**Kick-off: delivery robot for restaurants**

Our dealers want a battery-powered indoor robot that carries dishes from the kitchen to the tables on three trays and shows advertising on the way. Small restaurants are short of waiting staff. They order from our catalogue, and the dealer repairs on site with hand tools. We plan 200 a year.

**What it must do**
- Carry 50 kg, shared over three trays. Each tray takes a 350 mm platter, and the lower two take dishes 200 mm high. A spilled glass (0.3 litre) stays on its tray, also on a ramp.
- Drive at 1 m/s, run 8 hours on a charge and recharge within 8 hours.
- Stay within 600 × 600 mm and 1,450 mm high, turn on the spot within a 650 mm circle, and weigh at most 65 kg empty.
- Cope with tiles that are often wet, ramps of 1 in 15 and door sills of 5 mm.
- Stop within 0.6 m from full speed, laden, on level floors wet or dry, and stay put on a ramp without power. The emergency stop follows ISO 13850. With a flat battery, one person can wheel the robot away.
- Notice legs, chairs and downward steps in its way.
- Show a portrait picture of at least 19 inches to the front. Staff choose the table standing behind it, on controls 1.0 to 1.4 m high.

**What it must fit**
- Our existing dock: 29.2 V and 5 A on two contacts, 106 and 128 mm above the floor, with infrared beams at 197 mm.
- Our 3 A hand charger, with its 5.5 × 2.5 mm barrel plug.

**Money and means**
Works cost must stay below €3,000, so that dealers can list it at €7,500. We are a small sheet-metal workshop. Tooling for the whole product may cost €2,000, and two fitters assemble it.

The designer's answer:

## What wet tiles and 50 kg ask for

I budget 50 kg empty, but the pieces add up to about 56 kg. I therefore calculate with 56 kg empty and 106 kg laden, and take rolling drag as 1.5% of weight, 16 N.

- Ramp of 1 in 15: 106 × 9.81 × 0.066 + 16 = 85 N, or 3.0 N m on each 140 mm wheel.
- Starting at 0.6 m/s² on the level: 64 + 16 = 80 N, or 2.8 N m.
- Sill of 5 mm from rest: a 60 mm castor meets it at a slope of 0.66. With about 325 N on the front pair that is 216 N, or 7.6 N m a wheel.

## Choices that set the layout

| Question | Taken | Alternative | Why it loses |
|---|---|---|---|
| Driven axle | Middle of the base | In line with one castor row, 178 mm off centre | The far end sweeps 2 × (270 + 178) = 896 mm; 650 is allowed |
| Ground contact | Sprung drive wheels, unsprung swivel castors | Six rigid wheels | Front castors on a 5 mm sill lift the axle 2.5 mm off the floor |
| Motors | Direct-drive hub motors | Inline geared motors, about 130 mm long | Only 84 mm lie between battery and wheel |
| Trays | Held between front housing and rear mast | Rear post alone | 491 N × 0.21 m = 103 N m at its foot on the thin deck, while the display needs a front housing anyway |
| Body | Welded sheet that carries the load | Frame under moulded covers | Moulds this large exceed €2,000 |
| Lidar | In a slot through the base | On top | It would look over chair legs |

The plan is a 270 mm radius circle with side flats 500 mm apart. A rear flat gives the dock a level face. The display sits in the curved front housing, which also holds the trays' front edges.

The cost aim also limits the sensing to one lidar, one floor sensor and the docking sensors. There are no depth cameras yet.

## Keeping grip under a changing load

Each wheel sits on a milled arm, 110 mm behind its pivot. A spring 52 mm behind the pivot presses with 344 N. At the tyre that gives 344 × 52/110 = 163 N, and wheel and arm add 31 N: 194 N altogether. The arm swings 5° each way, or 9.6 mm at the axle. The hollow at the foot of the ramp asks for about 6 mm.

The pivot is 55 mm high, half its distance from the axle. Driving forward therefore adds half the drive force to the tyre's load, and braking takes as much off. The price of this layout is that payload rests on the castors and adds no grip.

| Item | Needed | Available |
|---|---|---|
| Motor, continuous | 3.0 N m | 5 N m |
| Motor, sill | 7.6 N m; 9.0 N m with full ballast | 9 N m peak |
| Brakes, holding on the ramp | 69 N × 0.07 m = 4.8 N m | 2 × 4 N m |
| Castor, front, in a laden emergency stop | about 310 N | 50 kg rating |

There is no reducer. The wheel overhangs the arm by 42 mm, so the shaft bends with 194 × 42 = 8.1 N m, about 33 MPa across its flats. The arm is weakest at the spring rod's slot: 163 N × 58 mm on 17 × 10 mm gives 33 MPa in bending. The wheel's 57 mm offset also twists it with 163 × 57 = 9.3 N m, about 30 MPa of shear in the two legs beside the slot. The two wheel bearings share the 194 N.

## Stopping, and moving a dead robot

Spring-applied brakes close when supply or enable is lost. Their 8 N m give 114 N at the floor, and with drag they stop 53 J in 0.41 m. At a friction of 0.3 the tyres hold about 101 N, and the stop takes 0.46 m. The stop button has two contacts, one in the motor contactor's coil and one in the driver's enable line.

Closed brakes would strand a flat robot. A lever under the rear opens both by cable, and its switch keeps the motors off until it is back.

## Sheet first, tools last

| Pieces | Material | Process |
|---|---|---|
| Floor plate | S235, 4 mm | Laser, drill, tap |
| Shell, lidar slot, rims | DC01, 1.2 mm | Laser; brake and rolls where bent; weld |
| Deck, trays | S235, 2 mm | Laser, weld |
| Housing skin; housing wall and mast tube | DC01, 1.2; 1.5 mm | Laser, rolls for the curved ones, weld |
| Head face; head band | S235, 4 mm; DC01, 1.5 mm | Laser and mill; laser and rolls |
| Lugs, flanges, ribs, gussets, mast cap | S235, 3 mm | Laser |
| Pivot brackets; axle clamps | S235, 4; 8 mm | Laser and brake; laser |
| Shelf, head cover; wheel boxes, head carrier | 5052 | Laser; laser and brake |
| Swing arms | 6061 | Mill |
| Cups, rods, posts, pillars; pivot sleeves | 6061; stainless 303 | Turn |
| Charging block; its backing | Acetal | Mill; laser |
| Cord hoods | PA12 | Nylon powder printing |
| Liners; diffusers and dock window | Silicone; acrylic | Cut; laser, diffusers bent hot |
| Battery straps, lidar stand; springs; contact strips | DC01; spring steel; copper | Laser and brake; coiling; laser |

Tabs and slots set the heights of the trays, so the weld jigs stay simple. Rolled pieces use plain arcs with short straights beside the creases. To stay well under the mass limit, shell and housing skin are 1.2 mm thick: at 2 mm the shell's wall alone would add about 2 kg.

Bought in are the motors with brakes, castors, lidar, battery, computer, driver, converters, 21.5 inch display and 7 inch touchscreen.

## Leads that part by themselves

The battery's socket meets a floating plug as it is pushed up from below. All leads of the tray frame end in one drawer connector, which mates as two pins guide the deck down. Head cords run inside the mast. Each motor's cord leaves through its hollow shaft and enters the base by a split gland.

## Building and mending

Running gear goes under the floor plate first, then electrics and shelf, then the shell with its fittings. The welded tray frame follows on six screws, reached through plugged holes in the lowest tray. Display, head electronics and battery come last.

For service, four screws free the battery from below, with the robot on trestles, and the six deck screws open the electrics from above. Fuses are reached from underneath.

## Check against the brief

| Target | Verdict |
|---|---|
| 50 kg | Motors, brakes and castors met by the sums above; trays, mast foot and welds aren't shown, and are to be calculated and load-tested before release |
| Platter; dishes | Met: 394 mm from front rim to mast; 234 mm above the lowest rim |
| Spilled glass | Met by calculation: about 0.4 litre on the ramp at steady speed, and about 0.32 litre when starting uphill or braking downhill, which the controller holds to 0.1 m/s² there: 0.067 + 0.010 = 0.077 of slope. At 0.6 m/s² only about 0.15 litre would stay. Missed in an emergency stop, which at 1.2 m/s² on the level also leaves about 0.15 litre: rims 5 mm higher would keep about 0.35. Nearly empty, the robot stops at about 2.2 m/s² and nods, so a test must set their height. Seams and plugs to be tested |
| 1 m/s | Met: 137 rpm; 150 W at 5 N m is 286 rpm |
| 8 h run | To be tested when new: 640 Wh / 76 W = 8.4 h. Missed at 80% capacity, 6.7 h: 30 Ah are needed, in a larger bay. If the depth sensor and the ballast's drag take about 4 W, that gives 768 Wh / 80 W = 9.6 h when new but 7.7 h at 80%, so the battery must be replaced at 85%, 8.2 h. The run is to be measured with both |
| Recharge | Met at the dock by calculation: 25 Ah at about 4 A net, 6.3 h; missed with the 3 A hand charger, 8.3 h. With 30 Ah, 7.5 h at the dock, to be tested because the 4 A are an estimate, and 10 h by hand; to ask the buyer: may the hand charger take 10 h? |
| Size | Met: 540 × 500 × 1,320 mm |
| Turning circle | Met: 570 mm at most, where a castor swings outward |
| 65 kg | Met by estimate, 56 kg; over my own 50 kg budget. The larger battery and the ballast may use up the rest, so it is to be weighed with both |
| Ramp | Met at steady speed: friction 0.27 at its foot at worst, in reverse. Ballast up to 65 kg would raise that to 0.30, all that wet tiles give, so the springs must then press 27 N more on each tyre: 92 N of drive on 442 N, less 46 N for reversing and 31 N for the hollow, is 0.25. The cups' set screws just give those 27 N; harder springs leave them room to adjust. Starting at 0.1 m/s² without ballast asks 0.24 forward but 0.31 in reverse, missed when wet; with full ballast and harder springs it asks 0.22 and 0.29, which leaves hardly any margin in reverse, so the software must take ramps forward |
| 5 mm sill | Met dry and driving forward, friction 0.44; missed from rest on wet tiles, and from rest in reverse. With full ballast and harder springs the rear pair carries 327 + 88 − 27 = 388 N, which from rest takes the motors' whole peak, so that is missed too. In these cases the controller lets it draw back, and cross forward at 0.3 m/s: 5.2 J against 388 N × 5 mm = 1.9 J of lift, to be tested with full glasses |
| Stop in 0.6 m | Met by calculation: 0.41 m dry, 0.46 m wet; 0.44 m on both with full ballast and harder springs. The longest of these leaves 0.14 s for the brakes to act, to be measured. The controller's usual 0.6 m/s² takes 0.83 m, so for obstacles it must close the brakes |
| Holding on the ramp | Met: 4.8 of 8 N m; friction 69 / (388 − 35 − 31) = 0.21 at worst, of 0.3 when wet |
| ISO 13850 | Height and colour met: the button stands on top of the head, about 1.3 m high, on a yellow plate of 60 × 40 mm. On the deck it would lie at about 0.35 m, not 0.6 to 1.7 m, and a round bezel would show only 1 mm of yellow. A blow on it presses the rear castors down, while a blow from behind could topple the braking robot; the rest is to be assessed |
| Wheeling away | Met: about 16 N on the level |
| Legs, chairs, steps | To be tested; the lidar sees just under 260°. From about 70 mm up, the floor sensor sees an edge 0.5 m ahead at only 8°, so its reach may set a lower speed. Nothing sees steps behind: a second floor sensor must go there |
| Picture, controls | Met: 21.5 inches; screen centre at 1,223 mm |
| Dock, hand charger | Heights (106, 128 and 197 mm) and plug (5.5 × 2.5 mm) met; docking to be tested |
| Hand tools | Met for the service jobs above |
| Tooling | No moulds or press tools; weld jigs still to be costed against €2,000 |
| Works cost | Not costed: parts, paint and the fitters' hours must be added up against €3,000 before release |

Weak spots, and what they ask for:
- Nothing sees table tops or other overhangs above the lidar's plane, and there is no bumper. Such places are barred on the map when the robot is set up. People and high chairs aren't on it, so a depth sensor must watch the front up to 1.32 m; its reach is to be tested, and it adds cost.
- Empty, the rear castors carry about 51 N, so 15 to 20 N on the screen lifts them. In an emergency stop the empty robot nods about 5°. Someone who leans on the screen could topple it, so it needs ballast low at the rear, sized by a push test, which must also show that enough of it fits within the 65 kg. That costs grip on wet ramps, which harder springs must make up.
- Going down a wet ramp at full speed, it needs about 1.1 m to stop. Ramps are therefore marked on the map, and the controller slows it to 0.3 m/s before them: 4.8 J against 48 N is 0.10 m in an emergency stop, and a gentle stop at 0.1 m/s² takes 0.45 m.

Open points:
- To be worked out are a bay for 30 Ah under a higher shelf, the ballast and its harder springs after the push test, the depth sensor's place and view, the higher rims and the rear floor sensor. None of these is in the model that follows.
- The stop button's assessment, the load test, the works cost, overhangs, steps behind, tipping and the battery's bay hold up its release. So does the software for sills, ramps and obstacles: without it the robot sticks at wet sills and stops too late for obstacles and on wet ramps.

design.py (build123d, millimetres) builds the pieces and their assembly, and ends with product, the parts list, where each made piece names the folder of its shop programs. Its other words: bodies: what moves as one, the first standing still; joins: how the copies of a body hold; joints: a tree, each at 0 in the pose drawn; stops: copies that meet at the end of a range; couples: gears, screws, belts and cables; rolls: how it runs on the floor; springs: their two ends; cables: drawn only; order: each copy with the way it comes from, and how far; show: about six seconds of the product at work; along: threaded on before the wire is fixed; carries: the load of its use; yearly: how many are made in a year; spec: the ratings, loads, sizes and flows of such a product; drives: what moves each axis; tools: tool points with their payload. Part 1 of 4:

FILE: design.py
"""Three-tray restaurant delivery robot. +x points to the mast at the rear, -y is the robot's left; it drives toward -x."""

import math

from build123d import *


# Plan: a circle with two side flats and a rear flat
PLAN_R = 270
HALF_WIDTH = 250
REAR_X = 259
CREASE_R = 3
CREASE_LEG = 7  # straight between a crease and a rolled arc
SKIN_T = 1.2
PANEL_T = 1.5
FIT_UP = 0.1  # gap round a plate that is welded into a rolled piece
KEY_L, KEY_PLAY = 20, 0.2  # tabs that locate one sheet in slots of the next; they are plug-welded and ground flush
CLEAR = {3: 3.4, 4: 4.5, 5: 5.5, 6: 6.6, 8: 9}  # ISO 273 medium
PITCH = {3: 0.5, 4: 0.7, 5: 0.8, 6: 1, 8: 1.25}

# Base shell
SHELL_Z = 80
DECK_Z = 330
DECK_T = 2
SHELL_H = DECK_Z - DECK_T - SHELL_Z
SLOT_Z, SLOT_H, SLOT_END_X = 190, 60, 10
SLOT_BACK_X = -190
LIDAR_X, LIDAR_HOLE = -230, 64
LIGHT_Z, LIGHT_H, LIGHT_FROM, LIGHT_TO = 287, 16, 13, 58  # degrees from the front
LIGHT_CORNER, LIGHT_LAP, DIFFUSER_T, LED_COUNT = 4, 4, 2, 12
TAB_W, TAB_Z, TAB_CORNER = 124, 56, 14
SOCKET_Z, SOCKET_HOLE = 266, 12.2
WINDOW_Z, WINDOW_W, WINDOW_H = 197, 82, 40
WINDOW_SCREWS = (96, 56)
WINDOW_PANE = (110, 70)
CONTACT_Z, CONTACT_PITCH, CONTACT_L, CONTACT_W, CONTACT_T = 117, 22, 80, 10, 2
BLOCK_W, BLOCK_H, BLOCK_BASE, BLOCK_T, BLOCK_RIB, BLOCK_R = 82, 40, 3, 9, 16, 2
BLOCK_SPIGOT, SPIGOT_R, STUD_RECESS = (64, 34, 1), 3, (6, 1.5)
STUD_PITCH = 48
SONAR_Z, SONAR_OVAL = 82, (46, 20)
SONAR_SCREW_Z, SONAR_SCREW_PITCH = 65, 54
LUG_T, LUG_W, LUG_L = 3, 26, 34
LUG_R = 246
LUG_ANGLES = (20, 62, 118, 160)  # from the rear, on each side
FLANGE_W, SIDE_EAR, REAR_EAR = 9, 36, 18  # the ledge inside the shell's top
SEAL_W, SEAL_FREE, SEAL_H = 4, 4.5, 3  # the seal on that ledge, and its room
GASKET_T, GASKET_SQUEEZE = 1, 0.2  # under the dock window
DECK_SCREW_X, DECK_SCREW_Y = 77, 241
RIB_X, RIB_Y, RIB_L, RIB_H, RIB_T, RIB_KEYS = 28, 47, 436, 20, 3, 300  # under the deck, from the housing to the mast

# Deck fittings
BUTTON_X, BUTTON_Y, BUTTON_HOLE = 216, 108, 22.3
AERIAL_X, AERIAL_Y, AERIAL_HOLE = 216, 62, 6.5
CAP_D, CAP_H = 13, 9
GROMMET_HOLE, GROMMET_LIP = 18, (22, 1.5)  # the hole passes a fitted plug, RJ45 included
MAST_CABLE, DISPLAY_CABLE = (237, 0), (-191, 110)

# Trays, housing and mast
TRAY_Z = (397, 647, 930)
TRAY_T, LINER_T, LINER_GAP = 2, 1, 1
RIM_H = 16
TRAY_REAR_X, TRAY_REAR_Y = 254, 74
RIM_END_Y = 24
MAST_FIT, TRAY_TIP_Y, LINER_TIP_Y = 0.2, 26.5, 31  # room round the mast, and where the tips between mast and rim end
ACCESS_HOLE, ACCESS_PLUG = 8, (11, 1.5)  # in the lowest tray, over each deck screw
WALL_KEYS = 280
WALL_X = -173
PORT_Y, PORT_Z, PORT_SIZE, PORT_WEB, PORT_WEB_Y = 134, 680, (92, 36), 3, 156
DISPLAY_Z, OPENING_W, OPENING_H, OPENING_R = 630, 308, 535, 6
DISPLAY_W, DISPLAY_H, DISPLAY_FACE_X, DISPLAY_ACTIVE = 304, 532, -220, (268, 476)
DISPLAY_SCREWS = (140, 90)
PLAYER_Y, PLAYER_W, PLAYER_H = 20, 296, 372  # the hump on the display's back
JACK_Y, JACK_D, JACK_L, JACK_BAY = 108, 5.5, 10, (64, 48, 22)  # its supply socket, 5.5 x 2.5, in a bay behind the port
JACK_BODY, JACK_RISE, JACK_TAIL = (11, 14.5), 9, 18  # the angled plug in it
WALL_LANE, WALL_CLIP_Z = 186, (440, 620)  # the display's lead climbs the wall beside the display
MAST_X, MAST_W, MAST_DEEP, MAST_SIDE, MAST_CORNER_R, MAST_CROWN_R = 222, 90, 35, 7, 22, 68
MAST_CAP_T, MAST_CAP_PROUD = 3, 0.2

# Head: its own x runs to the robot's right, its y up the face, its z out of the face
HEAD_X, HEAD_Z, HEAD_LEAN = 228, 1223, 20
HEAD_W, HEAD_H, HEAD_DEEP, HEAD_R, HEAD_EDGE_R = 254, 162, 48, 32, 3
FACE_T = 4
GUSSET_Y, GUSSET_T, GUSSET_L, GUSSET_H, GUSSET_TOE, GUSSET_KEY, GUSSET_KEY_X = 30, 3, 35, 23, 4, 12, -4  # inside the head, over the mast
GLASS_W, GLASS_H, GLASS_R, GLASS_T, GLASS_ACTIVE = 182, 112, 4, 2, (154, 86)
GLASS_GAP, PANEL_GAP = 0.4, 2
PANEL_SIZE = (166, 100, 5)  # the touchscreen's body behind its glass
COVER_SCREWS = (232, 96)
CHIN_VENT_X, CHIN_VENTS, CHIN_VENT_SIZE, CHIN_VENT_PITCH = 67, 6, (14, 1.5), 3.5  # in the underside, beside the Android board
VENT_ROWS, VENT_SIZE, VENT_PITCH = (1, 2, 3, 2, 3, 2, 1), (31, 4), (42, 12)

# Running gear
FLOOR_T, FLOOR_INSET = 4, 3
FLOOR_TOP = SHELL_Z + FLOOR_T
TRACK, WHEEL_D, WHEEL_W = 360, 140, 42
AXLE_Z = WHEEL_D / 2
SHAFT_D, SHAFT_FLATS, SHAFT_BORE = 15, 12, 8
DRUM_D, DRUM_BORE, STATOR_D, STACK, AIR_GAP, SLOTS, POLES = 112, 102, 94, 20, 0.6, 18, 20
DRUM_SPIGOT = 3  # the drum's aluminium end is shrunk into its steel flux ring
SENSOR_R, SENSOR_SIZE, SENSOR_GAP, SENSOR_TRACK = 25, (4, 5, 1.5), 0.8, 6  # Hall sensors and reading head, over a ring on the cover
SENSOR_PITCH = (360 + 120) / (POLES / 2)  # 120 electrical degrees from one Hall sensor to the next
BRAKE_LEAD_HOLE = 3  # from the shaft's bore to the brake's coil
BEARING_D, BEARING_W, BEARING_Z = 32, 9, (-21, 9)  # 6002-2RS
BRAKE_D, BRAKE_W, BRAKE_DISC = 84, 17, (68, 3)  # inboard of each wheel
LEVER_DIP, LEVER_PIN_R, LEVER_CABLE_R, LEVER_SIZE = 20, 40, 68, (35, 8, 3)  # each brake's release lever, behind and below the axle
HUB_SCREW_R, HUB_RECESS = 40, (11, 1.5)  # in each hub's outer face
CASTOR_R, CASTOR_ANGLE = 232, 40  # from the robot's middle, and from its long axis
CASTOR_D, CASTOR_W, CASTOR_TRAIL = 60, 22, 23
CASTOR_PLATE, CASTOR_PLATE_T, CASTOR_HOLES, CASTOR_RACE, CASTOR_RACE_H, CASTOR_FORK = 60, 2.5, (48, 48), 40, 8, 27

# Suspension
# Each spring, 11.5 N/mm, presses with 344 N: 194 N on its tyre, and 2.6 N more for each mm that the wheel rises. The castors keep 160 N of the empty robot,
# and stay down at 0.6 m/s2; in an emergency stop, empty, it nods 5 degrees onto its droop stops, and it would tip at 21.
# The pivot is half as high as it is ahead of the axle: driving adds half its force to a tyre's load, and braking takes as much off
PIVOT_X, PIVOT_Z, ARM_Y, ARM_SWING = -110, 55, 123, 5
ARM_W, ARM_R, ARM_SLOPE, ARM_TAIL, TAIL_H, PAD_L, CLAMP_GAP = 30, 15, 30, 162, 10, 46, 1
BUSH_BORE, BUSH_D, BUSH_L, BUSH_FLANGE, BUSH_FLANGE_T = 14, 20, 14, 26, 3
BUSH_OVER = 0.04  # s7, in a reamed H7
SLEEVE_D, SLEEVE_L, BOLT_HOLE = BUSH_BORE - 0.03, ARM_W + 2 * BUSH_FLANGE_T + 0.5, 8.1  # f7; the arm has 0.5 of end float
BRACKET_T, BRACKET_L, BRACKET_EAR_R, BRACKET_SCREWS = 4, 48, 13, (20, 16)
BRACKET_PLAY = 0.5  # between its ears and the sleeve, until the bolt is tight
EAR_OUT = (SLEEVE_L + BRACKET_PLAY) / 2 + BRACKET_T
DOWEL_D, DOWEL_L, DOWEL_PITCH, DOWEL_PRESS, DOWEL_PLAY = 5, 10, 36, 0.02, 0.1
CLAMP_T, CLAMP_SCREWS, CLAMP_THREAD = 8, (32, 16), 16
SPRING_X, SPRING_Z, SPRING_POCKET = -58, 50, 2
SPRING_D, SPRING_WIRE, SPRING_COILS, SPRING_FREE, SPRING_FITTED = 23, 3.2, 12, 92, 62
CUP_D, CUP_PLAY, CUP_BORE, CUP_ROOF, CUP_FLANGE = 30, 0.4, 25, 8, (36, 3)  # the spring reaches up through the floor plate, into a cup
CIRCLIP_GROOVE, CIRCLIP_SLOT, CIRCLIP_PLAY = 28.6, 1.6, 0.3  # DIN 471, 30 x 1.5
SEAT_WASHER, ADJUSTER_Y, ADJUSTER_L, ADJUSTER_OUT = (24, 2.5, 13), 9, 20, 6  # two set screws move the upper seat 5 each way: 27 N at the tyre
SEAT_Z = SPRING_Z + SPRING_FITTED
CUP_DEEP = SEAT_Z + SEAT_WASHER[1] + ADJUSTER_OUT - SHELL_Z
ROD_D, ROD_L, ROD_SLOT, ROD_WASHER = 10, 90, (15, 13), (20, 1.5, 6.4)
EDGE_BREAK = 0.5
BUMP_X, BUMP_D, BUMP_L, BUMP_STUD = 42, 15, 8, 10
DROOP_D, DROOP_T, DROOP_BORE = 20, 4, 9.7
TAP_DEPTH = 16  # M6 in the ends of posts, pillars and spring rods
WHEEL_WELL, BRAKE_WELL, CLAMP_WELL, WELL_GAP = (152, 54), 94, 64, 3
BOX_Y, BOX_SIZE, BOX_FOOT, BOX_SCREWS = 156, (160, 108, 73), 14, 176  # the wheel box, outside
MOTOR_CABLE, GLAND_D, GLAND_FLATS, GLAND_NUT_H = (-156, 92), 20, 26, 6
BEND = 3.3  # radius of a cable's bends, in diameters
MOTOR_CORD, CORD_DIP, ELBOW_ARC, CORD_Z = 6, 65, 60, 40  # a moulded elbow turns the cord down and forward as it leaves the shaft
HOOD_Y = ARM_Y - ARM_W / 2 - WELL_GAP  # the clamp's well ends here, and a notch goes on, into which the elbow rises
HOOD_ROOM, HOOD_LIP, HOOD_WALL, HOOD_PLAY, HOOD_SCREWS = (22, 14, 4), 1.5, 2, 0.3, (40, 11)  # over that notch: width, reach and height inside

# Brake release
# A lever under the rear right opens both brakes by two Bowden cables, with 11 N at its grip. Open, it stays past centre, stands out beyond the shell,
# and its switch holds the motor contactor off: the robot can be wheeled away dead or stopped, and doesn't drive without its brakes
RELEASE_AT, RELEASE_CASE, RELEASE_SCREW, RELEASE_THREAD, RELEASE_HOLE = (214, 40), (32, 32, 15), 11, 8, 16
RELEASE_R, RELEASE_L, RELEASE_REST, RELEASE_SWING = 8, 80, 85, 40  # cables and grip from its pivot; degrees from +x
BOWDEN, BOWDEN_LANE, BOWDEN_RISE_X, BOWDEN_CLIPS = 4, 101, 140, (155, -55)

# Battery, shelf and electrics
BATTERY_X, BATTERY, BATTERY_R = 15, (210, 150, 125), 5
BAY_GAP = 0.5  # round the battery, in the opening that it comes up through
# The battery has no leads: the socket sunk in its top meets a plug under the shelf in the last 10 mm of its way up. Turned round, it doesn't go home
MATE_AT, MATE_NOSE, MATE_GRIP, MATE_FLANGE, MATE_SCREWS, MATE_STANDOFF = (103, -25), (10, 32, 12), 10, (18, 64, 3), 52, 6
HATCH, HATCH_T, HATCH_SCREWS = (246, 164), 2, (230, 132)
STRAP_X, STRAP_W, STRAP_FOOT, STRAP_SCREW_Y, PAD_T = (-50, 80), 25, 100, 90, 2
STRAP_H = BATTERY[2] + PAD_T - FLOOR_T
SCOUT_X, SCOUT_CASE, SCOUT_SCREWS, SCOUT_DIP, SCOUT_HOLE = -228, (20, 36, 14), 48, 15, 16  # the floor sensor
LIDAR_Z, LIDAR_BASE, LIDAR_HEAD, LIDAR_SCREWS, LIDAR_THREAD = 152, (60, 60, 36), (54, 56), (36, 36), 8
STAND_T, STAND_L, STAND_HALF, STAND_FOOT, STAND_SCREWS = 2, 52, 34, 57, (30, 98)
POST_D, POSTS = 14, [(x, y) for x in (-76, 112) for y in (-92, 92)]
PILLARS = [(-180.5, y) for y in (-36, 36)]  # behind the lidar slot, under the display's housing
PIN_D, PIN_L, PIN_TAPER, PIN_PLAY = 8, 16, (1.5, 5), 0.3  # on each pillar's top; they guide the deck before its connector meets
SHELF_Z, SHELF_T, SHELF_X, SHELF_SIZE = 222, 2, 29, (242, 260)
SHELF_TOP = SHELF_Z + SHELF_T
EAR_T, EAR_L, PLUG = 3, 12, (9, 9, 8)  # mounting ears and plugs of the bought units
SWITCHGEAR_X = 168
# Bought units: middle, underside, case, the two pitches of their M4 screws, and the plugs on their tops
DRIVER = dict(at=(-140, 0), z=FLOOR_TOP, case=(62, 120, 40), screws=(44, 132), plugs=dict(left=(18, -42), right=(18, 42), plus=(22, 22), minus=(22, 8), bus=(22, -18)))
CONTACTOR = dict(at=(SWITCHGEAR_X, 85), z=FLOOR_TOP, case=(36, 44, 48), screws=(48, 0), plugs=dict(feed=(9, -10), load=(-9, 17), coil=(9, 14)))
BUSBAR = dict(at=(SWITCHGEAR_X, 27), z=FLOOR_TOP, case=(36, 60, 26), screws=(48, 0), plugs=dict(feed=(9, -17), twelve=(9, -6), five=(9, 6), contactor=(9, 17), battery=(-9, -20), coil=(-9, -6), charge=(-9, 7), driver=(-9, 21)))
MAIN_RELAY = dict(at=(SWITCHGEAR_X, -24), z=FLOOR_TOP, case=(36, 30, 34), screws=(48, 0), plugs=dict(feed=(-9, 8), load=(9, 8), coil=(9, -8)))
FUSE = dict(at=(SWITCHGEAR_X, -58), z=FLOOR_TOP, case=(36, 34, 22), screws=(48, 0), plugs=dict(battery=(-9, -6), load=(-9, 6), button=(9, -11), charge=(9, 11)))
FUSE_COVER = (30, 28, 14)  # it reaches down through the floor plate
DIODES = dict(at=(SWITCHGEAR_X, -92), z=FLOOR_TOP, case=(36, 30, 22), screws=(48, 0), plugs=dict(socket=(9, 8), dock=(9, -8), out=(-9, 8), sense=(-9, -8)))
COMPUTER = dict(at=(10, -60), z=SHELF_TOP, case=(112, 124, 36), screws=(124, 90), plugs=dict(serial=(47, 50), head=(47, 30), supply=(47, 10), right=(47, -20), left=(47, -40), lidar=(-47, -35)))
CONVERTER_12 = dict(at=(118, -20), z=SHELF_TOP, case=(58, 74, 30), screws=(0, 86), plugs=dict(feed=(20, 24), computer=(-20, -30), controller=(-20, 28), display=(0, 28)))
CONVERTER_5 = dict(at=(76, 74), z=SHELF_TOP, case=(40, 58, 22), screws=(0, 70), plugs=dict(feed=(12, -20), head=(-8, -6)))
DISPLAY_RELAY = dict(at=(131, 60), z=SHELF_TOP, case=(26, 30, 22), screws=(0, 42), plugs=dict(feed=(-7, -8), load=(-7, 8), coil=(7, 8)))
# The deck's leads end in one plug, which meets its socket on the shelf as the tray frame comes down
DRAWER_AT, DRAWER_SCREWS, DRAWER_FLANGE, DRAWER_NOSE, DRAWER_WALL, DRAWER_BACK = (-80, 0), 78, (18, 90, 3), (10, 58, 12), 3, 3
DRAWER_MOUTH, DRAWER_PITCH, DRAWER_LEADS = 18, 7, ("button", "coil", "left", "head", "five", "right", "stop", "display")
BOARD_T, STANDOFF_H = 1.6, 10
CONTROLLER_AT, CONTROLLER_SIZE, CONTROLLER_SCREWS = (-8, 66), (110, 84), (102, 76)
# Each socket: JST series, poles and place. No two are alike, but for the two light strips
CONTROLLER_PLUGS = dict(
    serial=("XH", 3, -32, -35), bus=("XH", 4, -13, -35), battery=("PH", 3, 2, -35), supply=("VH", 2, 16, -35), sense=("VH", 3, 36, -35), floor=("PH", 6, -49, 8),
    left=("XH", 2, -41, 35), right=("XH", 2, -31, 35), stop=("XH", 5, -17, 35), display=("ZH", 2, -4, 35), contactor=("PH", 2, 6, 35), dock=("PH", 4, 21, 35), sonar=("PH", 5, 37, 35),
)
SOCKET_H = dict(VH=11, XH=7, PH=6, ZH=4.5)  # upright
DOCK_BOARD_SIZE, DOCK_STANDOFF, DOCK_PLUG, WINDOW_T, BACKING_T = (106, 66), 15, (0, 20), 3, 3
SONAR_CASE, SONAR_PLUG, SONAR_THREAD = (66, 34, 14), (22, 7), 9
STUD_L, STUD_FLANGE, CONTACT_NUT_H = 25, 5.5, 3.2
CLINCH_HOLE = {3: 4.2, 4: 5.4, 5: 6.4, 6: 8.7}
STANDOFF_D = 7.1  # clinch standoffs M4 and M5
CLINCH_BODY = {4: (7.9, 2), 5: (8.7, 2), 6: (11, 4)}  # diameter, height
CLIP_BASE, CLIP_WALL, CLIP_Z, CLIP_ROOM = (18, 18, 2), 1.2, 166, (7.8, 3.8)  # for the driver's two wires, on each battery strap
CEILING_CLIP_X = -200  # the same, for the left light's wires
FLAT_CLIP_X, FLAT_CLIP_ROOM = (0, 130), (56, 4.4)  # for the deck's leads, between its ribs
SADDLE_X, SADDLE_STEM, SADDLE_ROOM = 132, 28, (6, 26)  # for the controller's cords, on the shelf

# Inside the head
CARRIER_HALF, CARRIER_H, CARRIER_FOOT, CARRIER_W, SPACER_L = 98, 13, 122, 110, 40
STUD_SHORT, STUD_FLANGE_T = 10, 1
WASHER_D, WASHER_T = 12, 1  # ISO 7093 M4
MAST_CORD, MAST_LANE, STOP_LANE = 4, DRAWER_PITCH / 2, 5.5  # the cords in the mast: diameter, two from the middle, and the stop button's beside them
CARRIER_Z = -FACE_T - CARRIER_H + PANEL_T  # the carrier's face toward the screen
ANDROID_AT, ANDROID_SIZE, ANDROID_SCREWS = (56, 0), (64, 90), (56, 82)
AMPLIFIER_AT, AMPLIFIER_SIZE, AMPLIFIER_SCREWS = (-66, 0), (40, 50), (32, 42)
ANDROID_PLUGS = dict(mast=(0, -38, 36, 14, 10), screen=(0, 42, 30, 6, 4), sound=(29, 30, 6, 12, 7))  # x, y, length, width, height
AMPLIFIER_PLUGS = dict(sound=(0, 22, 14, 6, 7), speaker=(-17, 0, 6, 12, 7))
SPEAKER_AT, SPEAKER_SCREWS, SPEAKER_STANDOFF, SPEAKER_T = (0, 0), (33, 33), 25, 0.8

# Buttons and aerials
STOP_HEAD_D, STOP_RISE, STOP_COLLAR, STOP_TRAVEL, BUTTON_D, BUTTON_DEEP = 35, 24, (30, 6), 4, 22, 36
POWER_HEAD, POWER_KEY_D, POWER_TRAVEL, BEZEL = (25, 2.2), 15, 2, (37, 1.5)
STOP_BEZEL, STOP_DEEP = (60, 40), (FACE_T + HEAD_DEEP - PANEL_T) / 2  # the stop button stands on the head's top, in the middle of its band
AERIAL_THREAD, AERIAL_RISE, AERIAL_L = 6.35, 20, 60
SOCKET_D, SOCKET_L, SOCKET_FLANGE = 12, 14, (13.8, 2)

LOW = (Align.CENTER, Align.CENTER, Align.MIN)
HIGH = (Align.CENTER, Align.CENTER, Align.MAX)
SIDES = (-1, 1)
FAR = 2000


def sin(degrees):
    return math.sin(math.radians(degrees))


def cos(degrees):
    return math.cos(math.radians(degrees))


def grid(pitch, at=(0, 0)):
    """The four corners of a rectangular hole pattern."""
    return [(at[0] + i * pitch[0] / 2, at[1] + j * pitch[1] / 2) for i in SIDES for j in SIDES]


def belt(bends, inset=0.0, closed=True):
    """Straights and arcs round the bends (x, y, r); r > 0 turns left, r = 0 is a free end. inset moves the line to its left."""
    runs = []
    for (x0, y0, r0), (x1, y1, r1) in zip(bends, bends[1:] + bends[:closed]):
        heading = math.atan2(y1 - y0, x1 - x0) + math.asin((r0 - r1) / math.hypot(x1 - x0, y1 - y0))
        right = Vector(math.sin(heading), -math.cos(heading))
        runs.append((Vector(x0, y0) + right * (r0 - inset), Vector(x1, y1) + right * (r1 - inset)))
    edges = [Edge.make_line(*run) for run in runs]
    return edges + [Edge.make_tangent_arc(a[1], a[1] - a[0], b[0]) for a, b in zip(runs, runs[1:] + runs[:closed])]


def plate(bends, inset=0.0):
    """The face inside a closed line of bends."""
    return Face(Wire(belt(bends, inset)))


def hoop(bends, t):
    """The section of a strip of thickness t that closes on itself."""
    return Face(Wire(belt(bends)), [Wire(belt(bends, t))])


def strip(bends, t):
    """The section of a bent strip of thickness t, which lies to the left of the line."""
    outer, inner, last = belt(bends, 0, False), belt(bends, t, False), len(bends) - 2
    return Face(Wire([*outer, *inner, Edge.make_line(outer[0] @ 0, inner[0] @ 0), Edge.make_line(outer[last] @ 1, inner[last] @ 1)]))


def hat(half_top, height, half_feet, t, r):
    """The section of a hat: feet on y = 0, the top's upper face at height, its walls' outsides at half_top."""
    right = [(half_feet, t, 0), (half_top + r, t + r, -r), (half_top - r - t, height - r - t, r + t)]
    return strip(right + [(-x, y, q) for x, y, q in reversed(right)], t)


def base_plan(inset=0.0):
    """The bends of the base's outline."""
    r, y, x = PLAN_R - inset, HALF_WIDTH - inset - CREASE_R, REAR_X - inset - CREASE_R
    reach = math.hypot(r - CREASE_R, CREASE_LEG)
    side, rear = math.sqrt(reach**2 - y**2), math.sqrt(reach**2 - x**2)
    half = [(x, rear, CREASE_R), (0, 0, r), (side, y, CREASE_R), (-side, y, CREASE_R)]
    return half + [(0, 0, r)] + [(a, -b, q) for a, b, q in reversed(half)]


def tray_plan():
    """The bends of a tray's outline: the base's, with the rear flat drawn in to the mast."""
    bends = base_plan()
    rear, side = Vector(TRAY_REAR_X - CREASE_R, TRAY_REAR_Y), Vector(*bends[2][:2])
    chord = side - rear
    centre = (rear + side) / 2 + Vector(-chord.Y, chord.X).normalized() * math.sqrt((PLAN_R - CREASE_R) ** 2 + CREASE_LEG**2 - chord.length**2 / 4)
    half = [(rear.X, rear.Y, CREASE_R), (centre.X, centre.Y, PLAN_R)]
    return half + bends[2:-2] + [(a, -b, q) for a, b, q in reversed(half)]


def mast_plan(front=MAST_X):
    """The bends of the mast's back, from its left front edge round to its right."""
    corner = (MAST_X + MAST_SIDE, MAST_W / 2 - MAST_CORNER_R, MAST_CORNER_R)
    return [(front, -MAST_W / 2, 0), (corner[0], -corner[1], corner[2]), (MAST_X + MAST_DEEP - MAST_CROWN_R, 0, MAST_CROWN_R), corner, (front, MAST_W / 2, 0)]


def mast_section(inset=0.0):
    """The face that the mast covers."""
    edges = belt(mast_plan(MAST_X + inset), inset, False)
    return Face(Wire([*edges, Edge.make_line(edges[0] @ 0, edges[3] @ 1)]))


def sector(start, end):
    """The face between two rays from the robot's middle, in degrees from +x."""
    return Face(Wire.make_polygon([(0, 0), *((FAR * cos(a), FAR * sin(a)) for a in (start, (start + end) / 2, end))]))


def radial(angle, z):
    """A plane that looks outward from the robot's middle."""
    return Plane((0, 0, z), x_dir=(-sin(angle), cos(angle), 0), z_dir=(cos(angle), sin(angle), 0))


HOUSING_ANGLE = math.degrees(math.acos(-WALL_X / PLAN_R))  # from the front to each edge of the housing
DECK_SCREWS = grid((2 * DECK_SCREW_X, 2 * DECK_SCREW_Y)) + [(LUG_R * cos(LUG_ANGLES[0]), s * LUG_R * sin(LUG_ANGLES[0])) for s in SIDES]
LUG_TURNS = [s * a for a in LUG_ANGLES for s in SIDES]
HEAD = Plane((HEAD_X, 0, HEAD_Z), x_dir=(0, 1, 0), z_dir=(cos(HEAD_LEAN), 0, sin(HEAD_LEAN)))
MAST_MID_X = MAST_X + MAST_DEEP / 2
NECK_DEEP = (HEAD_X + HEAD_H / 2 * sin(HEAD_LEAN) - MAST_MID_X) / cos(HEAD_LEAN)  # from the head's face to the mast's middle
NECK = Plane(HEAD.from_local_coords((0, -HEAD_H / 2, -NECK_DEEP)), x_dir=HEAD.z_dir, z_dir=HEAD.y_dir)  # the mast's top
GUSSETS = [(GUSSET_KEY_X, s * GUSSET_Y) for s in SIDES]  # their tabs, on the mast's top
WALL_KEY_Y = [s * WALL_KEYS / 2 for s in SIDES]
LEDGE_Z = (DISPLAY_Z - OPENING_H / 2 - SKIN_T, DISPLAY_Z + OPENING_H / 2)
MAST_TOP = Plane(NECK.origin - Vector(0, 0, DECK_Z), x_dir=NECK.x_dir, z_dir=NECK.z_dir)
REAR = Plane((REAR_X, 0, 0), x_dir=(0, 1, 0), z_dir=(1, 0, 0))  # the rear flat: its y is the height above the floor
LIGHT_MID = (LIGHT_FROM + LIGHT_TO) / 2
LIGHT_SPAN = (LIGHT_TO - LIGHT_FROM - math.degrees(LIGHT_H / PLAN_R)) / 2  # degrees from a strip's middle to its last LED
LIGHT_ARC = LIGHT_TO - LIGHT_FROM + 2 * math.degrees(LIGHT_LAP / PLAN_R)
DISPLAY_DEEP = WALL_X - PANEL_T - DISPLAY_FACE_X


# Base shell


def make_shell():
    """One strip, creased and rolled; its seam is welded and ground flush."""
    with BuildPart() as shell:
        extrude(hoop(base_plan(), SKIN_T), SHELL_H, dir=(0, 0, 1))
        with BuildSketch(REAR):  # tab under the rear flat
            low = TAB_Z - SHELL_Z
            Polygon((-TAB_W / 2, 0), (-TAB_W / 2, low + TAB_CORNER), (TAB_CORNER - TAB_W / 2, low), (TAB_W / 2 - TAB_CORNER, low), (TAB_W / 2, low + TAB_CORNER), (TAB_W / 2, 0), align=None)
        extrude(amount=-SKIN_T)
        with Locations((SLOT_END_X, 0, SLOT_Z - SKIN_T - SHELL_Z)):  # lidar slot; its floor and ceiling lie on the cut edges
            Box(FAR, FAR, SLOT_H + 2 * SKIN_T + FIT_UP, align=(Align.MAX, Align.CENTER, Align.MIN), mode=Mode.SUBTRACT)
        for side in SIDES:
            add(light_room(180 + side * LIGHT_MID, LIGHT_Z - SHELL_Z, LIGHT_H), mode=Mode.SUBTRACT)
        with BuildSketch(Plane((REAR_X, 0, -SHELL_Z), x_dir=REAR.x_dir, z_dir=REAR.z_dir)):
            with Locations((0, SOCKET_Z)):
                Circle(SOCKET_HOLE / 2)
            with Locations((0, WINDOW_Z)):
                Rectangle(WINDOW_W, WINDOW_H)
            with Locations((0, CONTACT_Z)):
                Rectangle(BLOCK_SPIGOT[0] + 0.6, BLOCK_SPIGOT[1] + 0.6)
            with Locations((0, SONAR_Z)):
                SlotOverall(*SONAR_OVAL)
            with Locations(*grid(WINDOW_SCREWS, (0, WINDOW_Z)), *[(s * SONAR_SCREW_PITCH / 2, SONAR_SCREW_Z) for s in SIDES]):
                Circle(CLEAR[3] / 2)
        extrude(amount=-2 * SKIN_T, mode=Mode.SUBTRACT)
    return shell.part


def light_room(angle, z, height):
    """A window with rounded corners, cut square to the front arc."""
    span = (LIGHT_TO - LIGHT_FROM) / 2 - math.degrees(LIGHT_CORNER / PLAN_R)
    with BuildPart() as room:
        extrude(Pos(0, 0, z - height / 2) * sector(angle - span, angle + span), height, dir=(0, 0, 1))
        Cylinder(PLAN_R - 20, FAR, mode=Mode.SUBTRACT)
        for side in SIDES:
            with BuildSketch(radial(angle + side * span, z).offset(PLAN_R)):
                SlotOverall(height, 2 * LIGHT_CORNER, rotation=90)
            extrude(amount=15, both=True)
    return room.part


def slot_wall_line():
    """The bends of the V behind the lidar, from its right end to its left: 45 degrees each side."""
    end = HALF_WIDTH - SKIN_T - FIT_UP
    corner = end - (SLOT_END_X - SLOT_BACK_X) - CREASE_R * math.tan(math.pi / 8)
    return [(SLOT_END_X, end, 0), (SLOT_BACK_X + CREASE_R, corner, CREASE_R), (SLOT_BACK_X + CREASE_R, -corner, CREASE_R), (SLOT_END_X, -end, 0)]


def slot_keys():
    """The middles of the slot wall's two slanted legs, x along each."""
    (x0, y0, _), (x1, y1, _) = slot_wall_line()[:2]
    x, run = (x0 + x1) / 2, (x0 - x1) / 2
    return [Location((x, s * (y0 - run)), s * 45) * Pos(0, -s * SKIN_T / 2) for s in SIDES]


def make_slot_wall():
    with BuildPart() as wall:
        extrude(strip(slot_wall_line(), SKIN_T), SLOT_H, dir=(0, 0, 1))
        with Locations(*[Pos(0, 0, SLOT_H / 2) * key for key in slot_keys()]):
            Box(KEY_L, SKIN_T, SLOT_H + 2 * SKIN_T)
    return wall.part


def make_slot_ceiling():
    land = 6  # behind the wall, for its weld
    back, corner = SLOT_BACK_X + land, HALF_WIDTH - (SLOT_END_X - SLOT_BACK_X) - land / 2
    with BuildPart() as ceiling:
        with BuildSketch():
            add(plate(base_plan()))
            with Locations((SLOT_END_X, 0)):  # it stops on the slot's ends
                Rectangle(FAR, FAR, align=(Align.MIN, Align.CENTER), mode=Mode.SUBTRACT)
            with Locations(*slot_keys()):
                Rectangle(KEY_L + KEY_PLAY, SKIN_T + KEY_PLAY, mode=Mode.SUBTRACT)
            Polygon((back, corner), (back, -corner), (back + PLAN_R, -corner - PLAN_R), (FAR, -corner - PLAN_R), (FAR, corner + PLAN_R), (back + PLAN_R, corner + PLAN_R), align=None, mode=Mode.SUBTRACT)
            with Locations(*PILLARS):
                Circle(POST_D / 2 + 1, mode=Mode.SUBTRACT)
        extrude(amount=SKIN_T)
    return ceiling.part


def make_slot_floor():
    with BuildPart() as floor:
        add(make_slot_ceiling())
        with Locations((LIDAR_X, 0)):
            Box(LIDAR_HOLE, LIDAR_HOLE, 4 * SKIN_T, mode=Mode.SUBTRACT)
    return floor.part


def make_arc_lug():
    """Its screw lies on the origin, the shell toward +x."""
    with BuildPart() as lug:
        with BuildSketch():
            with Locations((PLAN_R - LUG_R - LUG_L / 2 + 4, 0)):
                RectangleRounded(LUG_L + 8, LUG_W, 4)
            with Locations((-LUG_R, 0)):
                Circle(PLAN_R - SKIN_T, mode=Mode.INTERSECT)
            Circle(CLINCH_HOLE[5] / 2, mode=Mode.SUBTRACT)
        extrude(amount=LUG_T)
    return lug.part


def make_deck_flange():
    """The right half of the ledge that carries the deck's seal; turned over, it serves on the left."""
    outline = plate(base_plan(), SKIN_T + FIT_UP)
    with BuildPart() as flange:
        with BuildSketch():
            add(outline)
            add(plate(base_plan(SKIN_T + FIT_UP + FLANGE_W)), mode=Mode.SUBTRACT)
            with Locations(*DECK_SCREWS[:4]):
                RectangleRounded(SIDE_EAR, 2 * (HALF_WIDTH - DECK_SCREW_Y) + 4, 6)
            with Locations(Rotation(0, 0, LUG_ANGLES[0]) * Pos(LUG_R + REAR_EAR, 0)):  # narrow, beside the button
                SlotCenterToCenter(2 * REAR_EAR, REAR_EAR)
            add(outline, mode=Mode.INTERSECT)
            with Locations(*DECK_SCREWS):
                Circle(STANDOFF_D / 2, mode=Mode.SUBTRACT)
            with Locations((0, FIT_UP)):
                Rectangle(FAR, FAR, align=(Align.CENTER, Align.MIN), mode=Mode.INTERSECT)
        extrude(amount=LUG_T / 2, both=True)
    return flange.part


def make_deck_seal():
    with BuildPart() as seal:  # the deck squeezes it by a third
        with BuildSketch():
            add(plate(base_plan(), SKIN_T + FIT_UP))
            add(plate(base_plan(SKIN_T + FIT_UP + SEAL_W)), mode=Mode.SUBTRACT)
        extrude(amount=SEAL_FREE)
    return seal.part


def make_diffuser():
    with BuildPart() as diffuser:
        with BuildSketch(Plane.XZ):
            with Locations((PLAN_R - SKIN_T - DIFFUSER_T / 2, 0)):
                Rectangle(DIFFUSER_T, LIGHT_H + 2 * LIGHT_LAP)
        revolve(axis=Axis.Z, revolution_arc=LIGHT_ARC)
    return diffuser.part


def make_light_strip():
    """LEDs on a flexible strip in a silicone channel, whose lips are stuck to the diffuser."""
    face = PLAN_R - SKIN_T - DIFFUSER_T
    with BuildPart() as light:
        with BuildSketch(Plane.XZ):
            with Locations((face - 2.5, 0)):
                Rectangle(5, LIGHT_H + 2 * LIGHT_LAP)
            with Locations((face - 1.5, 0)):
                Rectangle(3, LIGHT_H, mode=Mode.SUBTRACT)
        revolve(axis=Axis.Z, revolution_arc=LIGHT_ARC)
        with PolarLocations(face - 2.3, LED_COUNT, LIGHT_ARC / 2 - LIGHT_SPAN, 2 * LIGHT_SPAN, endpoint=True):
            Box(2, 5, 5)
    return light.part


# Deck, housing, mast and trays: one welded frame


def make_deck():
    with BuildPart() as deck:
        with BuildSketch():
            add(plate(base_plan()))
            with Locations(*DECK_SCREWS):
                Circle(CLEAR[5] / 2 + 0.25, mode=Mode.SUBTRACT)
            with Locations((BUTTON_X, -BUTTON_Y)):
                Circle(BUTTON_HOLE / 2, mode=Mode.SUBTRACT)
            with Locations(*[(AERIAL_X, s * AERIAL_Y) for s in SIDES]):
                Circle(AERIAL_HOLE / 2, mode=Mode.SUBTRACT)
            with Locations(*PILLARS):
                Circle((PIN_D + PIN_PLAY) / 2, mode=Mode.SUBTRACT)
            with Locations(MAST_CABLE, DISPLAY_CABLE):
                Circle(GROMMET_HOLE / 2, mode=Mode.SUBTRACT)
            with Locations((MAST_X + PANEL_T / 2, 0), *[(WALL_X - PANEL_T / 2, y) for y in WALL_KEY_Y]):
                Rectangle(PANEL_T + KEY_PLAY, KEY_L + KEY_PLAY, mode=Mode.SUBTRACT)
            with Locations(*grid((RIB_KEYS, 2 * RIB_Y), (RIB_X, 0))):
                Rectangle(KEY_L + KEY_PLAY, RIB_T + KEY_PLAY, mode=Mode.SUBTRACT)
        extrude(amount=DECK_T)
    return deck.part


def make_deck_rib():
    """It stands on edge; its long edge, on y = 0, is welded to the deck."""
    with BuildPart() as rib:
        with BuildSketch() as outline:
            Rectangle(RIB_L, RIB_H, align=(Align.CENTER, Align.MAX))
            chamfer(outline.vertices().group_by(Axis.Y)[0], 0.7 * RIB_H)
            with GridLocations(RIB_KEYS, 0, 2, 1):
                Rectangle(KEY_L, 2 * DECK_T)
        extrude(amount=RIB_T / 2, both=True)
    return rib.part


def make_housing_skin():
    """The curved front; its top edge is the top tray's rim."""
    half = math.degrees(math.asin(OPENING_W / 2 / PLAN_R))
    with BuildPart() as skin:
        with BuildSketch():
            Circle(PLAN_R)
            Circle(PLAN_R - SKIN_T, mode=Mode.SUBTRACT)
            add(sector(180 - HOUSING_ANGLE, 180 + HOUSING_ANGLE), mode=Mode.INTERSECT)
        extrude(amount=TRAY_Z[-1] + RIM_H - DECK_Z)
        extrude(Pos(0, 0, DISPLAY_Z - OPENING_H / 2 - DECK_Z) * sector(180 - half, 180 + half), OPENING_H, dir=(0, 0, 1), mode=Mode.SUBTRACT)
        fillet(skin.edges().filter_by(lambda e: e.length < 2 * SKIN_T).group_by(Axis.Z)[-2], OPENING_R)
    return skin.part


def make_housing_wall():
    half = math.sqrt((PLAN_R - SKIN_T) ** 2 - (WALL_X - PANEL_T) ** 2)
    with BuildPart() as wall:
        with BuildSketch(Plane.YZ) as outline:
            Rectangle(2 * half, TRAY_Z[-1] - DECK_Z, align=(Align.CENTER, Align.MIN))
            with Locations((PORT_Y, PORT_Z - DECK_Z)):  # to reach the display's sockets
                Rectangle(*PORT_SIZE, mode=Mode.SUBTRACT)
            fillet(outline.vertices().sort_by_distance((PORT_Y + PORT_SIZE[0] / 2, PORT_Z - DECK_Z + PORT_SIZE[1] / 2))[0], 14)
            with Locations((PORT_WEB_Y, PORT_Z - DECK_Z)):
                Rectangle(PORT_WEB, PORT_SIZE[1])
            with Locations(*grid(DISPLAY_SCREWS, (0, DISPLAY_Z - DECK_Z))):
                Circle(CLEAR[4] / 2, mode=Mode.SUBTRACT)
            with Locations(*[(y, 0) for y in WALL_KEY_Y]):
                Rectangle(KEY_L, 2 * DECK_T)
            for levels, t in ((TRAY_Z[:2], TRAY_T), (LEDGE_Z, SKIN_T)):  # the slots set the heights of trays and ledges
                with Locations(*[(y, z + t / 2 - DECK_Z) for z in levels for y in WALL_KEY_Y]):
                    Rectangle(KEY_L + KEY_PLAY, t + KEY_PLAY, mode=Mode.SUBTRACT)
        extrude(amount=-PANEL_T)
    return wall.part


def make_window_ledge():
    with BuildPart() as ledge:
        with BuildSketch():
            Circle(PLAN_R - SKIN_T - FIT_UP)
            with Locations((WALL_X - PANEL_T - FIT_UP, 0)):
                Rectangle(FAR, FAR, align=(Align.MIN, Align.CENTER), mode=Mode.SUBTRACT)
            with Locations(*[(WALL_X, y) for y in WALL_KEY_Y]):
                Rectangle(2 * PANEL_T, KEY_L, align=(Align.MAX, Align.CENTER))
            with Locations(DISPLAY_CABLE):
                Circle(GROMMET_HOLE / 2, mode=Mode.SUBTRACT)
        extrude(amount=SKIN_T)
    return ledge.part


def make_mast_back():
    with BuildPart() as back:
        extrude(strip(mast_plan(), PANEL_T), HEAD_Z - DECK_Z, dir=(0, 0, 1))
        split(bisect_by=MAST_TOP.offset(-MAST_CAP_PROUD), keep=Keep.BOTTOM)
    return back.part


def make_mast_front():
    top = MAST_TOP.origin.Z - MAST_DEEP / 2 * math.tan(math.radians(HEAD_LEAN))
    with BuildPart() as front:
        with BuildSketch(Plane.YZ):
            Rectangle(MAST_W - 2 * PANEL_T, top, align=(Align.CENTER, Align.MIN))
            Rectangle(KEY_L, 2 * DECK_T)
            with Locations(*[(0, z + TRAY_T / 2 - DECK_Z) for z in TRAY_Z]):  # the slots set the trays' heights
                Rectangle(KEY_L + KEY_PLAY, TRAY_T + KEY_PLAY, mode=Mode.SUBTRACT)
        extrude(amount=PANEL_T)
    return front.part


def make_mast_cap():
    """Welded into the mast's slanted top; the head's gussets key into it."""
    bore = extrude(mast_section(PANEL_T + FIT_UP), HEAD_Z, dir=(0, 0, 1))
    upper, lower = (plane.to_local_coords(section(bore, plane)) for plane in (NECK, NECK.offset(-MAST_CAP_T)))
    with BuildPart() as cap:
        with BuildSketch():
            add(upper)
            add(lower, mode=Mode.INTERSECT)
            Circle(GROMMET_HOLE / 2, mode=Mode.SUBTRACT)
            with Locations(*GUSSETS):
                Rectangle(GUSSET_KEY + KEY_PLAY, GUSSET_T + KEY_PLAY, mode=Mode.SUBTRACT)
        extrude(amount=-MAST_CAP_T)
    return cap.part


def tray_face(gap, mast_gap, tip_y, front_x=None):
    """A tray's floor inside its rim, notched for the mast; the lower ones end at the housing."""
    with BuildSketch() as floor:
        add(plate(tray_plan(), SKIN_T + gap))
        add(mast_section(-mast_gap), mode=Mode.SUBTRACT)
        with Locations((TRAY_REAR_X, 0)):
            Rectangle(20, 2 * tip_y, mode=Mode.SUBTRACT)
        if front_x is not None:
            with Locations((front_x, 0)):
                Rectangle(FAR, FAR, align=(Align.MAX, Align.CENTER), mode=Mode.SUBTRACT)
    return floor.sketch


def tray(at_wall, holes=()):
    """Its tips run out to under 1 mm between mast and rim, where the seal weld closes them."""
    with BuildPart() as floor:
        with BuildSketch():
            add(tray_face(FIT_UP, MAST_FIT, TRAY_TIP_Y, WALL_X + FIT_UP if at_wall else None))
            with Locations((MAST_X, 0), *[(WALL_X, y) for y in WALL_KEY_Y if at_wall]):
                Rectangle(2 * PANEL_T, KEY_L)
            for spot in holes:
                with Locations(spot):
                    Circle(ACCESS_HOLE / 2, mode=Mode.SUBTRACT)
        extrude(amount=TRAY_T)
    return floor.part


def make_lower_tray():
    return tray(True, DECK_SCREWS)


def make_middle_tray():
    return tray(True)


def make_top_tray():
    return tray(False)


def make_lower_liner():
    with BuildPart() as liner:
        extrude(tray_face(LINER_GAP, LINER_GAP, LINER_TIP_Y, WALL_X + FIT_UP + SKIN_T + LINER_GAP), LINER_T, dir=(0, 0, 1))
    return liner.part


def make_top_liner():
    with BuildPart() as liner:
        extrude(tray_face(LINER_GAP, LINER_GAP, LINER_TIP_Y), LINER_T, dir=(0, 0, 1))
    return liner.part


def make_front_rim():
    """It stands on a lower tray, along the housing's wall."""
    half = math.sqrt((PLAN_R - SKIN_T - FIT_UP) ** 2 - (WALL_X + FIT_UP) ** 2)
    with BuildPart() as rim:
        Box(SKIN_T, 2 * half, RIM_H - TRAY_T, align=(Align.MIN, Align.CENTER, Align.MIN))
    return rim.part


def make_tray_rim():
    """From the housing to the mast on the right; turned over, it serves on the left."""
    with BuildPart() as rim:
        with BuildSketch():
            add(hoop(tray_plan(), SKIN_T))
            add(sector(0, 180 - HOUSING_ANGLE - math.degrees(FIT_UP / PLAN_R)), mode=Mode.INTERSECT)
            Rectangle(FAR, 2 * RIM_END_Y, mode=Mode.SUBTRACT)
        extrude(amount=RIM_H / 2, both=True)
    return rim.part

# Head


def make_head_face():
    with BuildPart() as face:
        with BuildSketch():
            RectangleRounded(HEAD_W, HEAD_H, HEAD_R)
        extrude(amount=-FACE_T)
        fillet(face.edges().group_by(Axis.Z)[-1], HEAD_EDGE_R)
        with BuildSketch():  # rebate: the glass lies flush
            RectangleRounded(GLASS_W + 2 * GLASS_GAP, GLASS_H + 2 * GLASS_GAP, GLASS_R + GLASS_GAP)
        extrude(amount=-GLASS_T, mode=Mode.SUBTRACT)
        with BuildSketch():
            RectangleRounded(PANEL_SIZE[0] + 2 * PANEL_GAP, PANEL_SIZE[1] + 2 * PANEL_GAP, GLASS_R + GLASS_GAP)
        extrude(amount=-FACE_T, mode=Mode.SUBTRACT)
    return face.part


def make_head_band():
    corners = [(i * (HEAD_W / 2 - HEAD_R), j * (HEAD_H / 2 - HEAD_R), HEAD_R) for i, j in ((1, -1), (1, 1), (-1, 1), (-1, -1))]
    with BuildPart() as band:
        extrude(Pos(0, 0, -FACE_T) * hoop(corners, PANEL_T), HEAD_DEEP - FACE_T - PANEL_T, dir=(0, 0, -1))
        with BuildSketch(Plane((0, -HEAD_H / 2, -NECK_DEEP), x_dir=(1, 0, 0), z_dir=(0, 1, 0))):
            Circle(GROMMET_HOLE / 2)
            with Locations(*[(y, -x) for x, y in GUSSETS]):
                Rectangle(GUSSET_T + KEY_PLAY, GUSSET_KEY + KEY_PLAY)
            with Locations((CHIN_VENT_X, HEAD_DEEP / 2 - NECK_DEEP)):
                with GridLocations(CHIN_VENT_PITCH, 0, CHIN_VENTS, 1):
                    SlotOverall(*CHIN_VENT_SIZE, rotation=90)
        extrude(amount=2 * PANEL_T, mode=Mode.SUBTRACT)
        with Locations(Location((0, HEAD_H / 2, -STOP_DEEP), (90, 0, 0))):  # for the stop button
            Cylinder(BUTTON_HOLE / 2, 4 * PANEL_T, mode=Mode.SUBTRACT)
    return band.part


def make_neck_gusset():
    """Welded to the face, toward +x, and onto the band, on y = 0. Its tab goes through the band, and locates the head on the mast."""
    face, relief = NECK_DEEP - FACE_T - GUSSET_KEY_X, 3
    with BuildPart() as gusset:
        with BuildSketch():
            Polygon((face - GUSSET_L, 0), (face - relief, 0), (face, relief), (face, GUSSET_H), (face - GUSSET_TOE, GUSSET_H), (face - GUSSET_L, GUSSET_TOE), align=None)
            Rectangle(GUSSET_KEY, PANEL_T + MAST_CAP_T, align=(Align.CENTER, Align.MAX))
        extrude(amount=GUSSET_T / 2, both=True)
    return gusset.part


def make_head_cover():
    with BuildPart() as cover:
        with BuildSketch():
            RectangleRounded(HEAD_W, HEAD_H, HEAD_R)
            for row, count in enumerate(VENT_ROWS):
                with Locations((0, (row - len(VENT_ROWS) // 2) * VENT_PITCH[1])):
                    with GridLocations(VENT_PITCH[0], 0, count, 1):
                        SlotOverall(*VENT_SIZE, mode=Mode.SUBTRACT)
            with Locations(*grid(COVER_SCREWS)):
                Circle(CLEAR[4] / 2, mode=Mode.SUBTRACT)
        extrude(amount=PANEL_T)
    return cover.part


def make_touchscreen_frame():
    """Cover glass with its black border, and the panel behind it."""
    with BuildPart() as screen:
        with BuildSketch():
            RectangleRounded(GLASS_W, GLASS_H, GLASS_R)
        extrude(amount=-GLASS_T)
        with Locations((0, 0, -GLASS_T)):
            Box(*PANEL_SIZE, align=HIGH)
        Box(*GLASS_ACTIVE, 1, align=HIGH, mode=Mode.SUBTRACT)
    return screen.part


def make_touchscreen_panel():
    with BuildPart() as panel:
        Box(*GLASS_ACTIVE, 1, align=HIGH)
    return panel.part


def make_display_case():
    """Its back lies on z = 0 and its face looks to +z."""
    bezel = 14
    with BuildPart() as case:
        with BuildSketch(Plane.XY.offset(DISPLAY_DEEP)):
            RectangleRounded(DISPLAY_W, DISPLAY_H, OPENING_R)
        extrude(amount=-bezel)
        with BuildSketch():  # player and sockets
            with Locations((0, PLAYER_Y)):
                RectangleRounded(PLAYER_W, PLAYER_H, 10)
        extrude(amount=DISPLAY_DEEP - bezel)
        with Locations((0, 0, DISPLAY_DEEP)):
            Box(*DISPLAY_ACTIVE, 2, align=HIGH, mode=Mode.SUBTRACT)
        with Locations(*grid(DISPLAY_SCREWS)):
            Cylinder(4 / 2, 10, align=LOW, mode=Mode.SUBTRACT)  # M4
        with Locations((-PLAYER_W / 2, PORT_Z - DISPLAY_Z)):  # the sockets' bay
            Box(*JACK_BAY, align=(Align.MIN, Align.CENTER, Align.MIN), mode=Mode.SUBTRACT)
        with Locations((-JACK_Y, PORT_Z - DISPLAY_Z, JACK_BAY[2])):
            Cylinder(JACK_D / 2, JACK_L + 1, align=LOW, mode=Mode.SUBTRACT)
    return case.part


def make_display_plug():
    """Its barrel points to +z, and its lead leaves toward -x."""
    with BuildPart() as jack:
        Cylinder(JACK_BODY[0] / 2, JACK_BODY[1], align=HIGH)
        fillet(jack.edges().group_by(Axis.Z)[0], 1)
        Cylinder(JACK_D / 2, JACK_L, align=LOW)
        chamfer(jack.edges().group_by(Axis.Z)[-1], 0.5)
        with Locations(Location((0, 0, -JACK_RISE), (0, -90, 0))):
            Cone(4, 3, JACK_TAIL, align=LOW)
    return jack.part


def make_display_panel():
    with BuildPart() as panel:
        with Locations((0, 0, DISPLAY_DEEP)):
            Box(*DISPLAY_ACTIVE, 2, align=HIGH)
    return panel.part


def ears(unit):
    """Where a bought unit's screws stand, about its middle."""
    return sorted(set(grid(unit["screws"])))


def ear_screws(*units):
    """The same in the robot's plan."""
    return [(unit["at"][0] + x, unit["at"][1] + y) for unit in units for x, y in ears(unit)]


FLOOR_UNITS = (DRIVER, CONTACTOR, BUSBAR, MAIN_RELAY, FUSE, DIODES)
SHELF_UNITS = (COMPUTER, CONVERTER_12, CONVERTER_5, DISPLAY_RELAY)
CASTOR_TURNS = (180 + CASTOR_ANGLE, 180 - CASTOR_ANGLE, -CASTOR_ANGLE, CASTOR_ANGLE)  # front left, front right, rear left, rear right
CASTORS = [(CASTOR_R * cos(a), CASTOR_R * sin(a)) for a in CASTOR_TURNS]
CASTOR_SCREWS = [(x * cos(a) - y * sin(a), x * sin(a) + y * cos(a)) for a in CASTOR_TURNS for x, y in grid(CASTOR_HOLES, (CASTOR_R, 0))]
SHELL_SCREWS = [(LUG_R * cos(a), LUG_R * sin(a)) for a in LUG_TURNS]
PIVOT_SCREWS = [spot for s in SIDES for spot in grid(BRACKET_SCREWS, (PIVOT_X, s * ARM_Y))]
DOWELS = [(PIVOT_X + i * DOWEL_PITCH / 2, s * ARM_Y) for s in SIDES for i in SIDES]
RODS, BUMPS = ([(x, s * ARM_Y) for s in SIDES] for x in (SPRING_X, BUMP_X))
BOX_FEET = grid((BOX_SCREWS, 2 * BOX_Y))
STRAP_SCREWS = [(x, s * STRAP_SCREW_Y) for x in STRAP_X for s in SIDES]
STRAP_SIDE = BATTERY[1] / 2 + 0.5 + PANEL_T
HATCH_NUTS = grid(HATCH_SCREWS, (BATTERY_X, 0))
SCOUT_EARS = [(SCOUT_X, s * SCOUT_SCREWS / 2) for s in SIDES]
DRAWER_EARS = [(DRAWER_AT[0], DRAWER_AT[1] + s * DRAWER_SCREWS / 2) for s in SIDES]
STAND_FEET = grid(STAND_SCREWS, (LIDAR_X, 0))
GLANDS = [(MOTOR_CABLE[0], s * MOTOR_CABLE[1]) for s in SIDES]
HOOD_EARS = grid((HOOD_SCREWS[0], 2 * (HOOD_Y - HOOD_SCREWS[1])))
RELEASE_EARS = [(s * RELEASE_SCREW, -s * RELEASE_SCREW) for s in SIDES]
RELEASE_SCREWS = [(RELEASE_AT[0] + x, RELEASE_AT[1] + y) for x, y in RELEASE_EARS]
P_CLIP_REACH = 10  # from the cable to the screw
P_CLIPS = [(BOWDEN_CLIPS[0], s * BOWDEN_LANE, s * 90) for s in SIDES] + [(RELEASE_AT[0] - RELEASE_R, BOWDEN_CLIPS[1], 0)]  # the cable's place, and the way to the screw
P_CLIP_SCREWS = [(x + P_CLIP_REACH * cos(a), y + P_CLIP_REACH * sin(a)) for x, y, a in P_CLIPS]
MATE_EARS = [(MATE_AT[0], MATE_AT[1] + s * MATE_SCREWS / 2) for s in SIDES]
FLOOR_M4 = ear_screws(*FLOOR_UNITS) + STRAP_SCREWS + STAND_FEET + BOX_FEET + BUMPS + SCOUT_EARS + HOOD_EARS + P_CLIP_SCREWS
HEAD_BOARD_SCREWS = grid(ANDROID_SCREWS, ANDROID_AT) + grid(AMPLIFIER_SCREWS, AMPLIFIER_AT)
CONTACT_STUDS = grid((STUD_PITCH, CONTACT_PITCH))


# Chassis


def hood_plan(outside):
    """The room for a motor's cord from above, and a margin round it; as much again lies over the well."""
    with BuildSketch(mode=Mode.PRIVATE) as plan:
        RectangleRounded(HOOD_ROOM[0] + 2 * outside, 2 * (HOOD_ROOM[1] + outside), 4 + outside)
    return plan.sketch


def make_floor_plate():
    holes = (
        (CASTOR_SCREWS, CLINCH_HOLE[6]), (HATCH_NUTS, CLINCH_HOLE[5]), (FLOOR_M4, 4), (PIVOT_SCREWS + RELEASE_SCREWS, CLEAR[4]), (DOWELS, DOWEL_D + DOWEL_PLAY),
        (SHELL_SCREWS, CLEAR[5] + 1), (POSTS + PILLARS, CLEAR[6]), (GLANDS, GLAND_D + 0.4), ([(SCOUT_X, 0)], SCOUT_HOLE), ([RELEASE_AT], RELEASE_HOLE), (RODS, CUP_D + CUP_PLAY),
    )
    with BuildPart() as floor:
        with BuildSketch():
            add(plate(base_plan(FLOOR_INSET)))
            for side in SIDES:  # wells for wheel, brake and clamp, and the notch for the motor's cord
                with Locations((0, side * TRACK / 2)):
                    RectangleRounded(*WHEEL_WELL, 8, mode=Mode.SUBTRACT)
                for length, inner in ((BRAKE_WELL, ARM_Y + ARM_W / 2 + 1 - WELL_GAP), (CLAMP_WELL, HOOD_Y)):
                    with Locations((0, side * (inner + TRACK / 2) / 2)):
                        RectangleRounded(length, TRACK / 2 - inner, 6, mode=Mode.SUBTRACT)
                with Locations((0, side * HOOD_Y)):
                    add(hood_plan(HOOD_LIP + HOOD_PLAY), mode=Mode.SUBTRACT)
            with Locations((BATTERY_X, 0)):
                RectangleRounded(BATTERY[0] + 2 * BAY_GAP, BATTERY[1] + 2 * BAY_GAP, BATTERY_R + BAY_GAP, mode=Mode.SUBTRACT)
            with Locations(FUSE["at"]):
                RectangleRounded(FUSE_COVER[0] + 1, FUSE_COVER[1] + 1, 3, mode=Mode.SUBTRACT)
            with Locations((REAR_X, 0)):  # room for the ultrasonic sensor
                RectangleRounded(4 * SONAR_CASE[2], SONAR_CASE[0] + 14, 6, mode=Mode.SUBTRACT)
            for spots, d in holes:
                with Locations(*spots):
                    Circle(d / 2, mode=Mode.SUBTRACT)
        extrude(amount=FLOOR_T)
    return floor.part


def make_battery_hatch():
    with BuildPart() as hatch:
        with BuildSketch():
            RectangleRounded(*HATCH, 8)
            with Locations(*grid(HATCH_SCREWS)):
                Circle(CLEAR[5] / 2, mode=Mode.SUBTRACT)
        extrude(amount=HATCH_T)
    return hatch.part
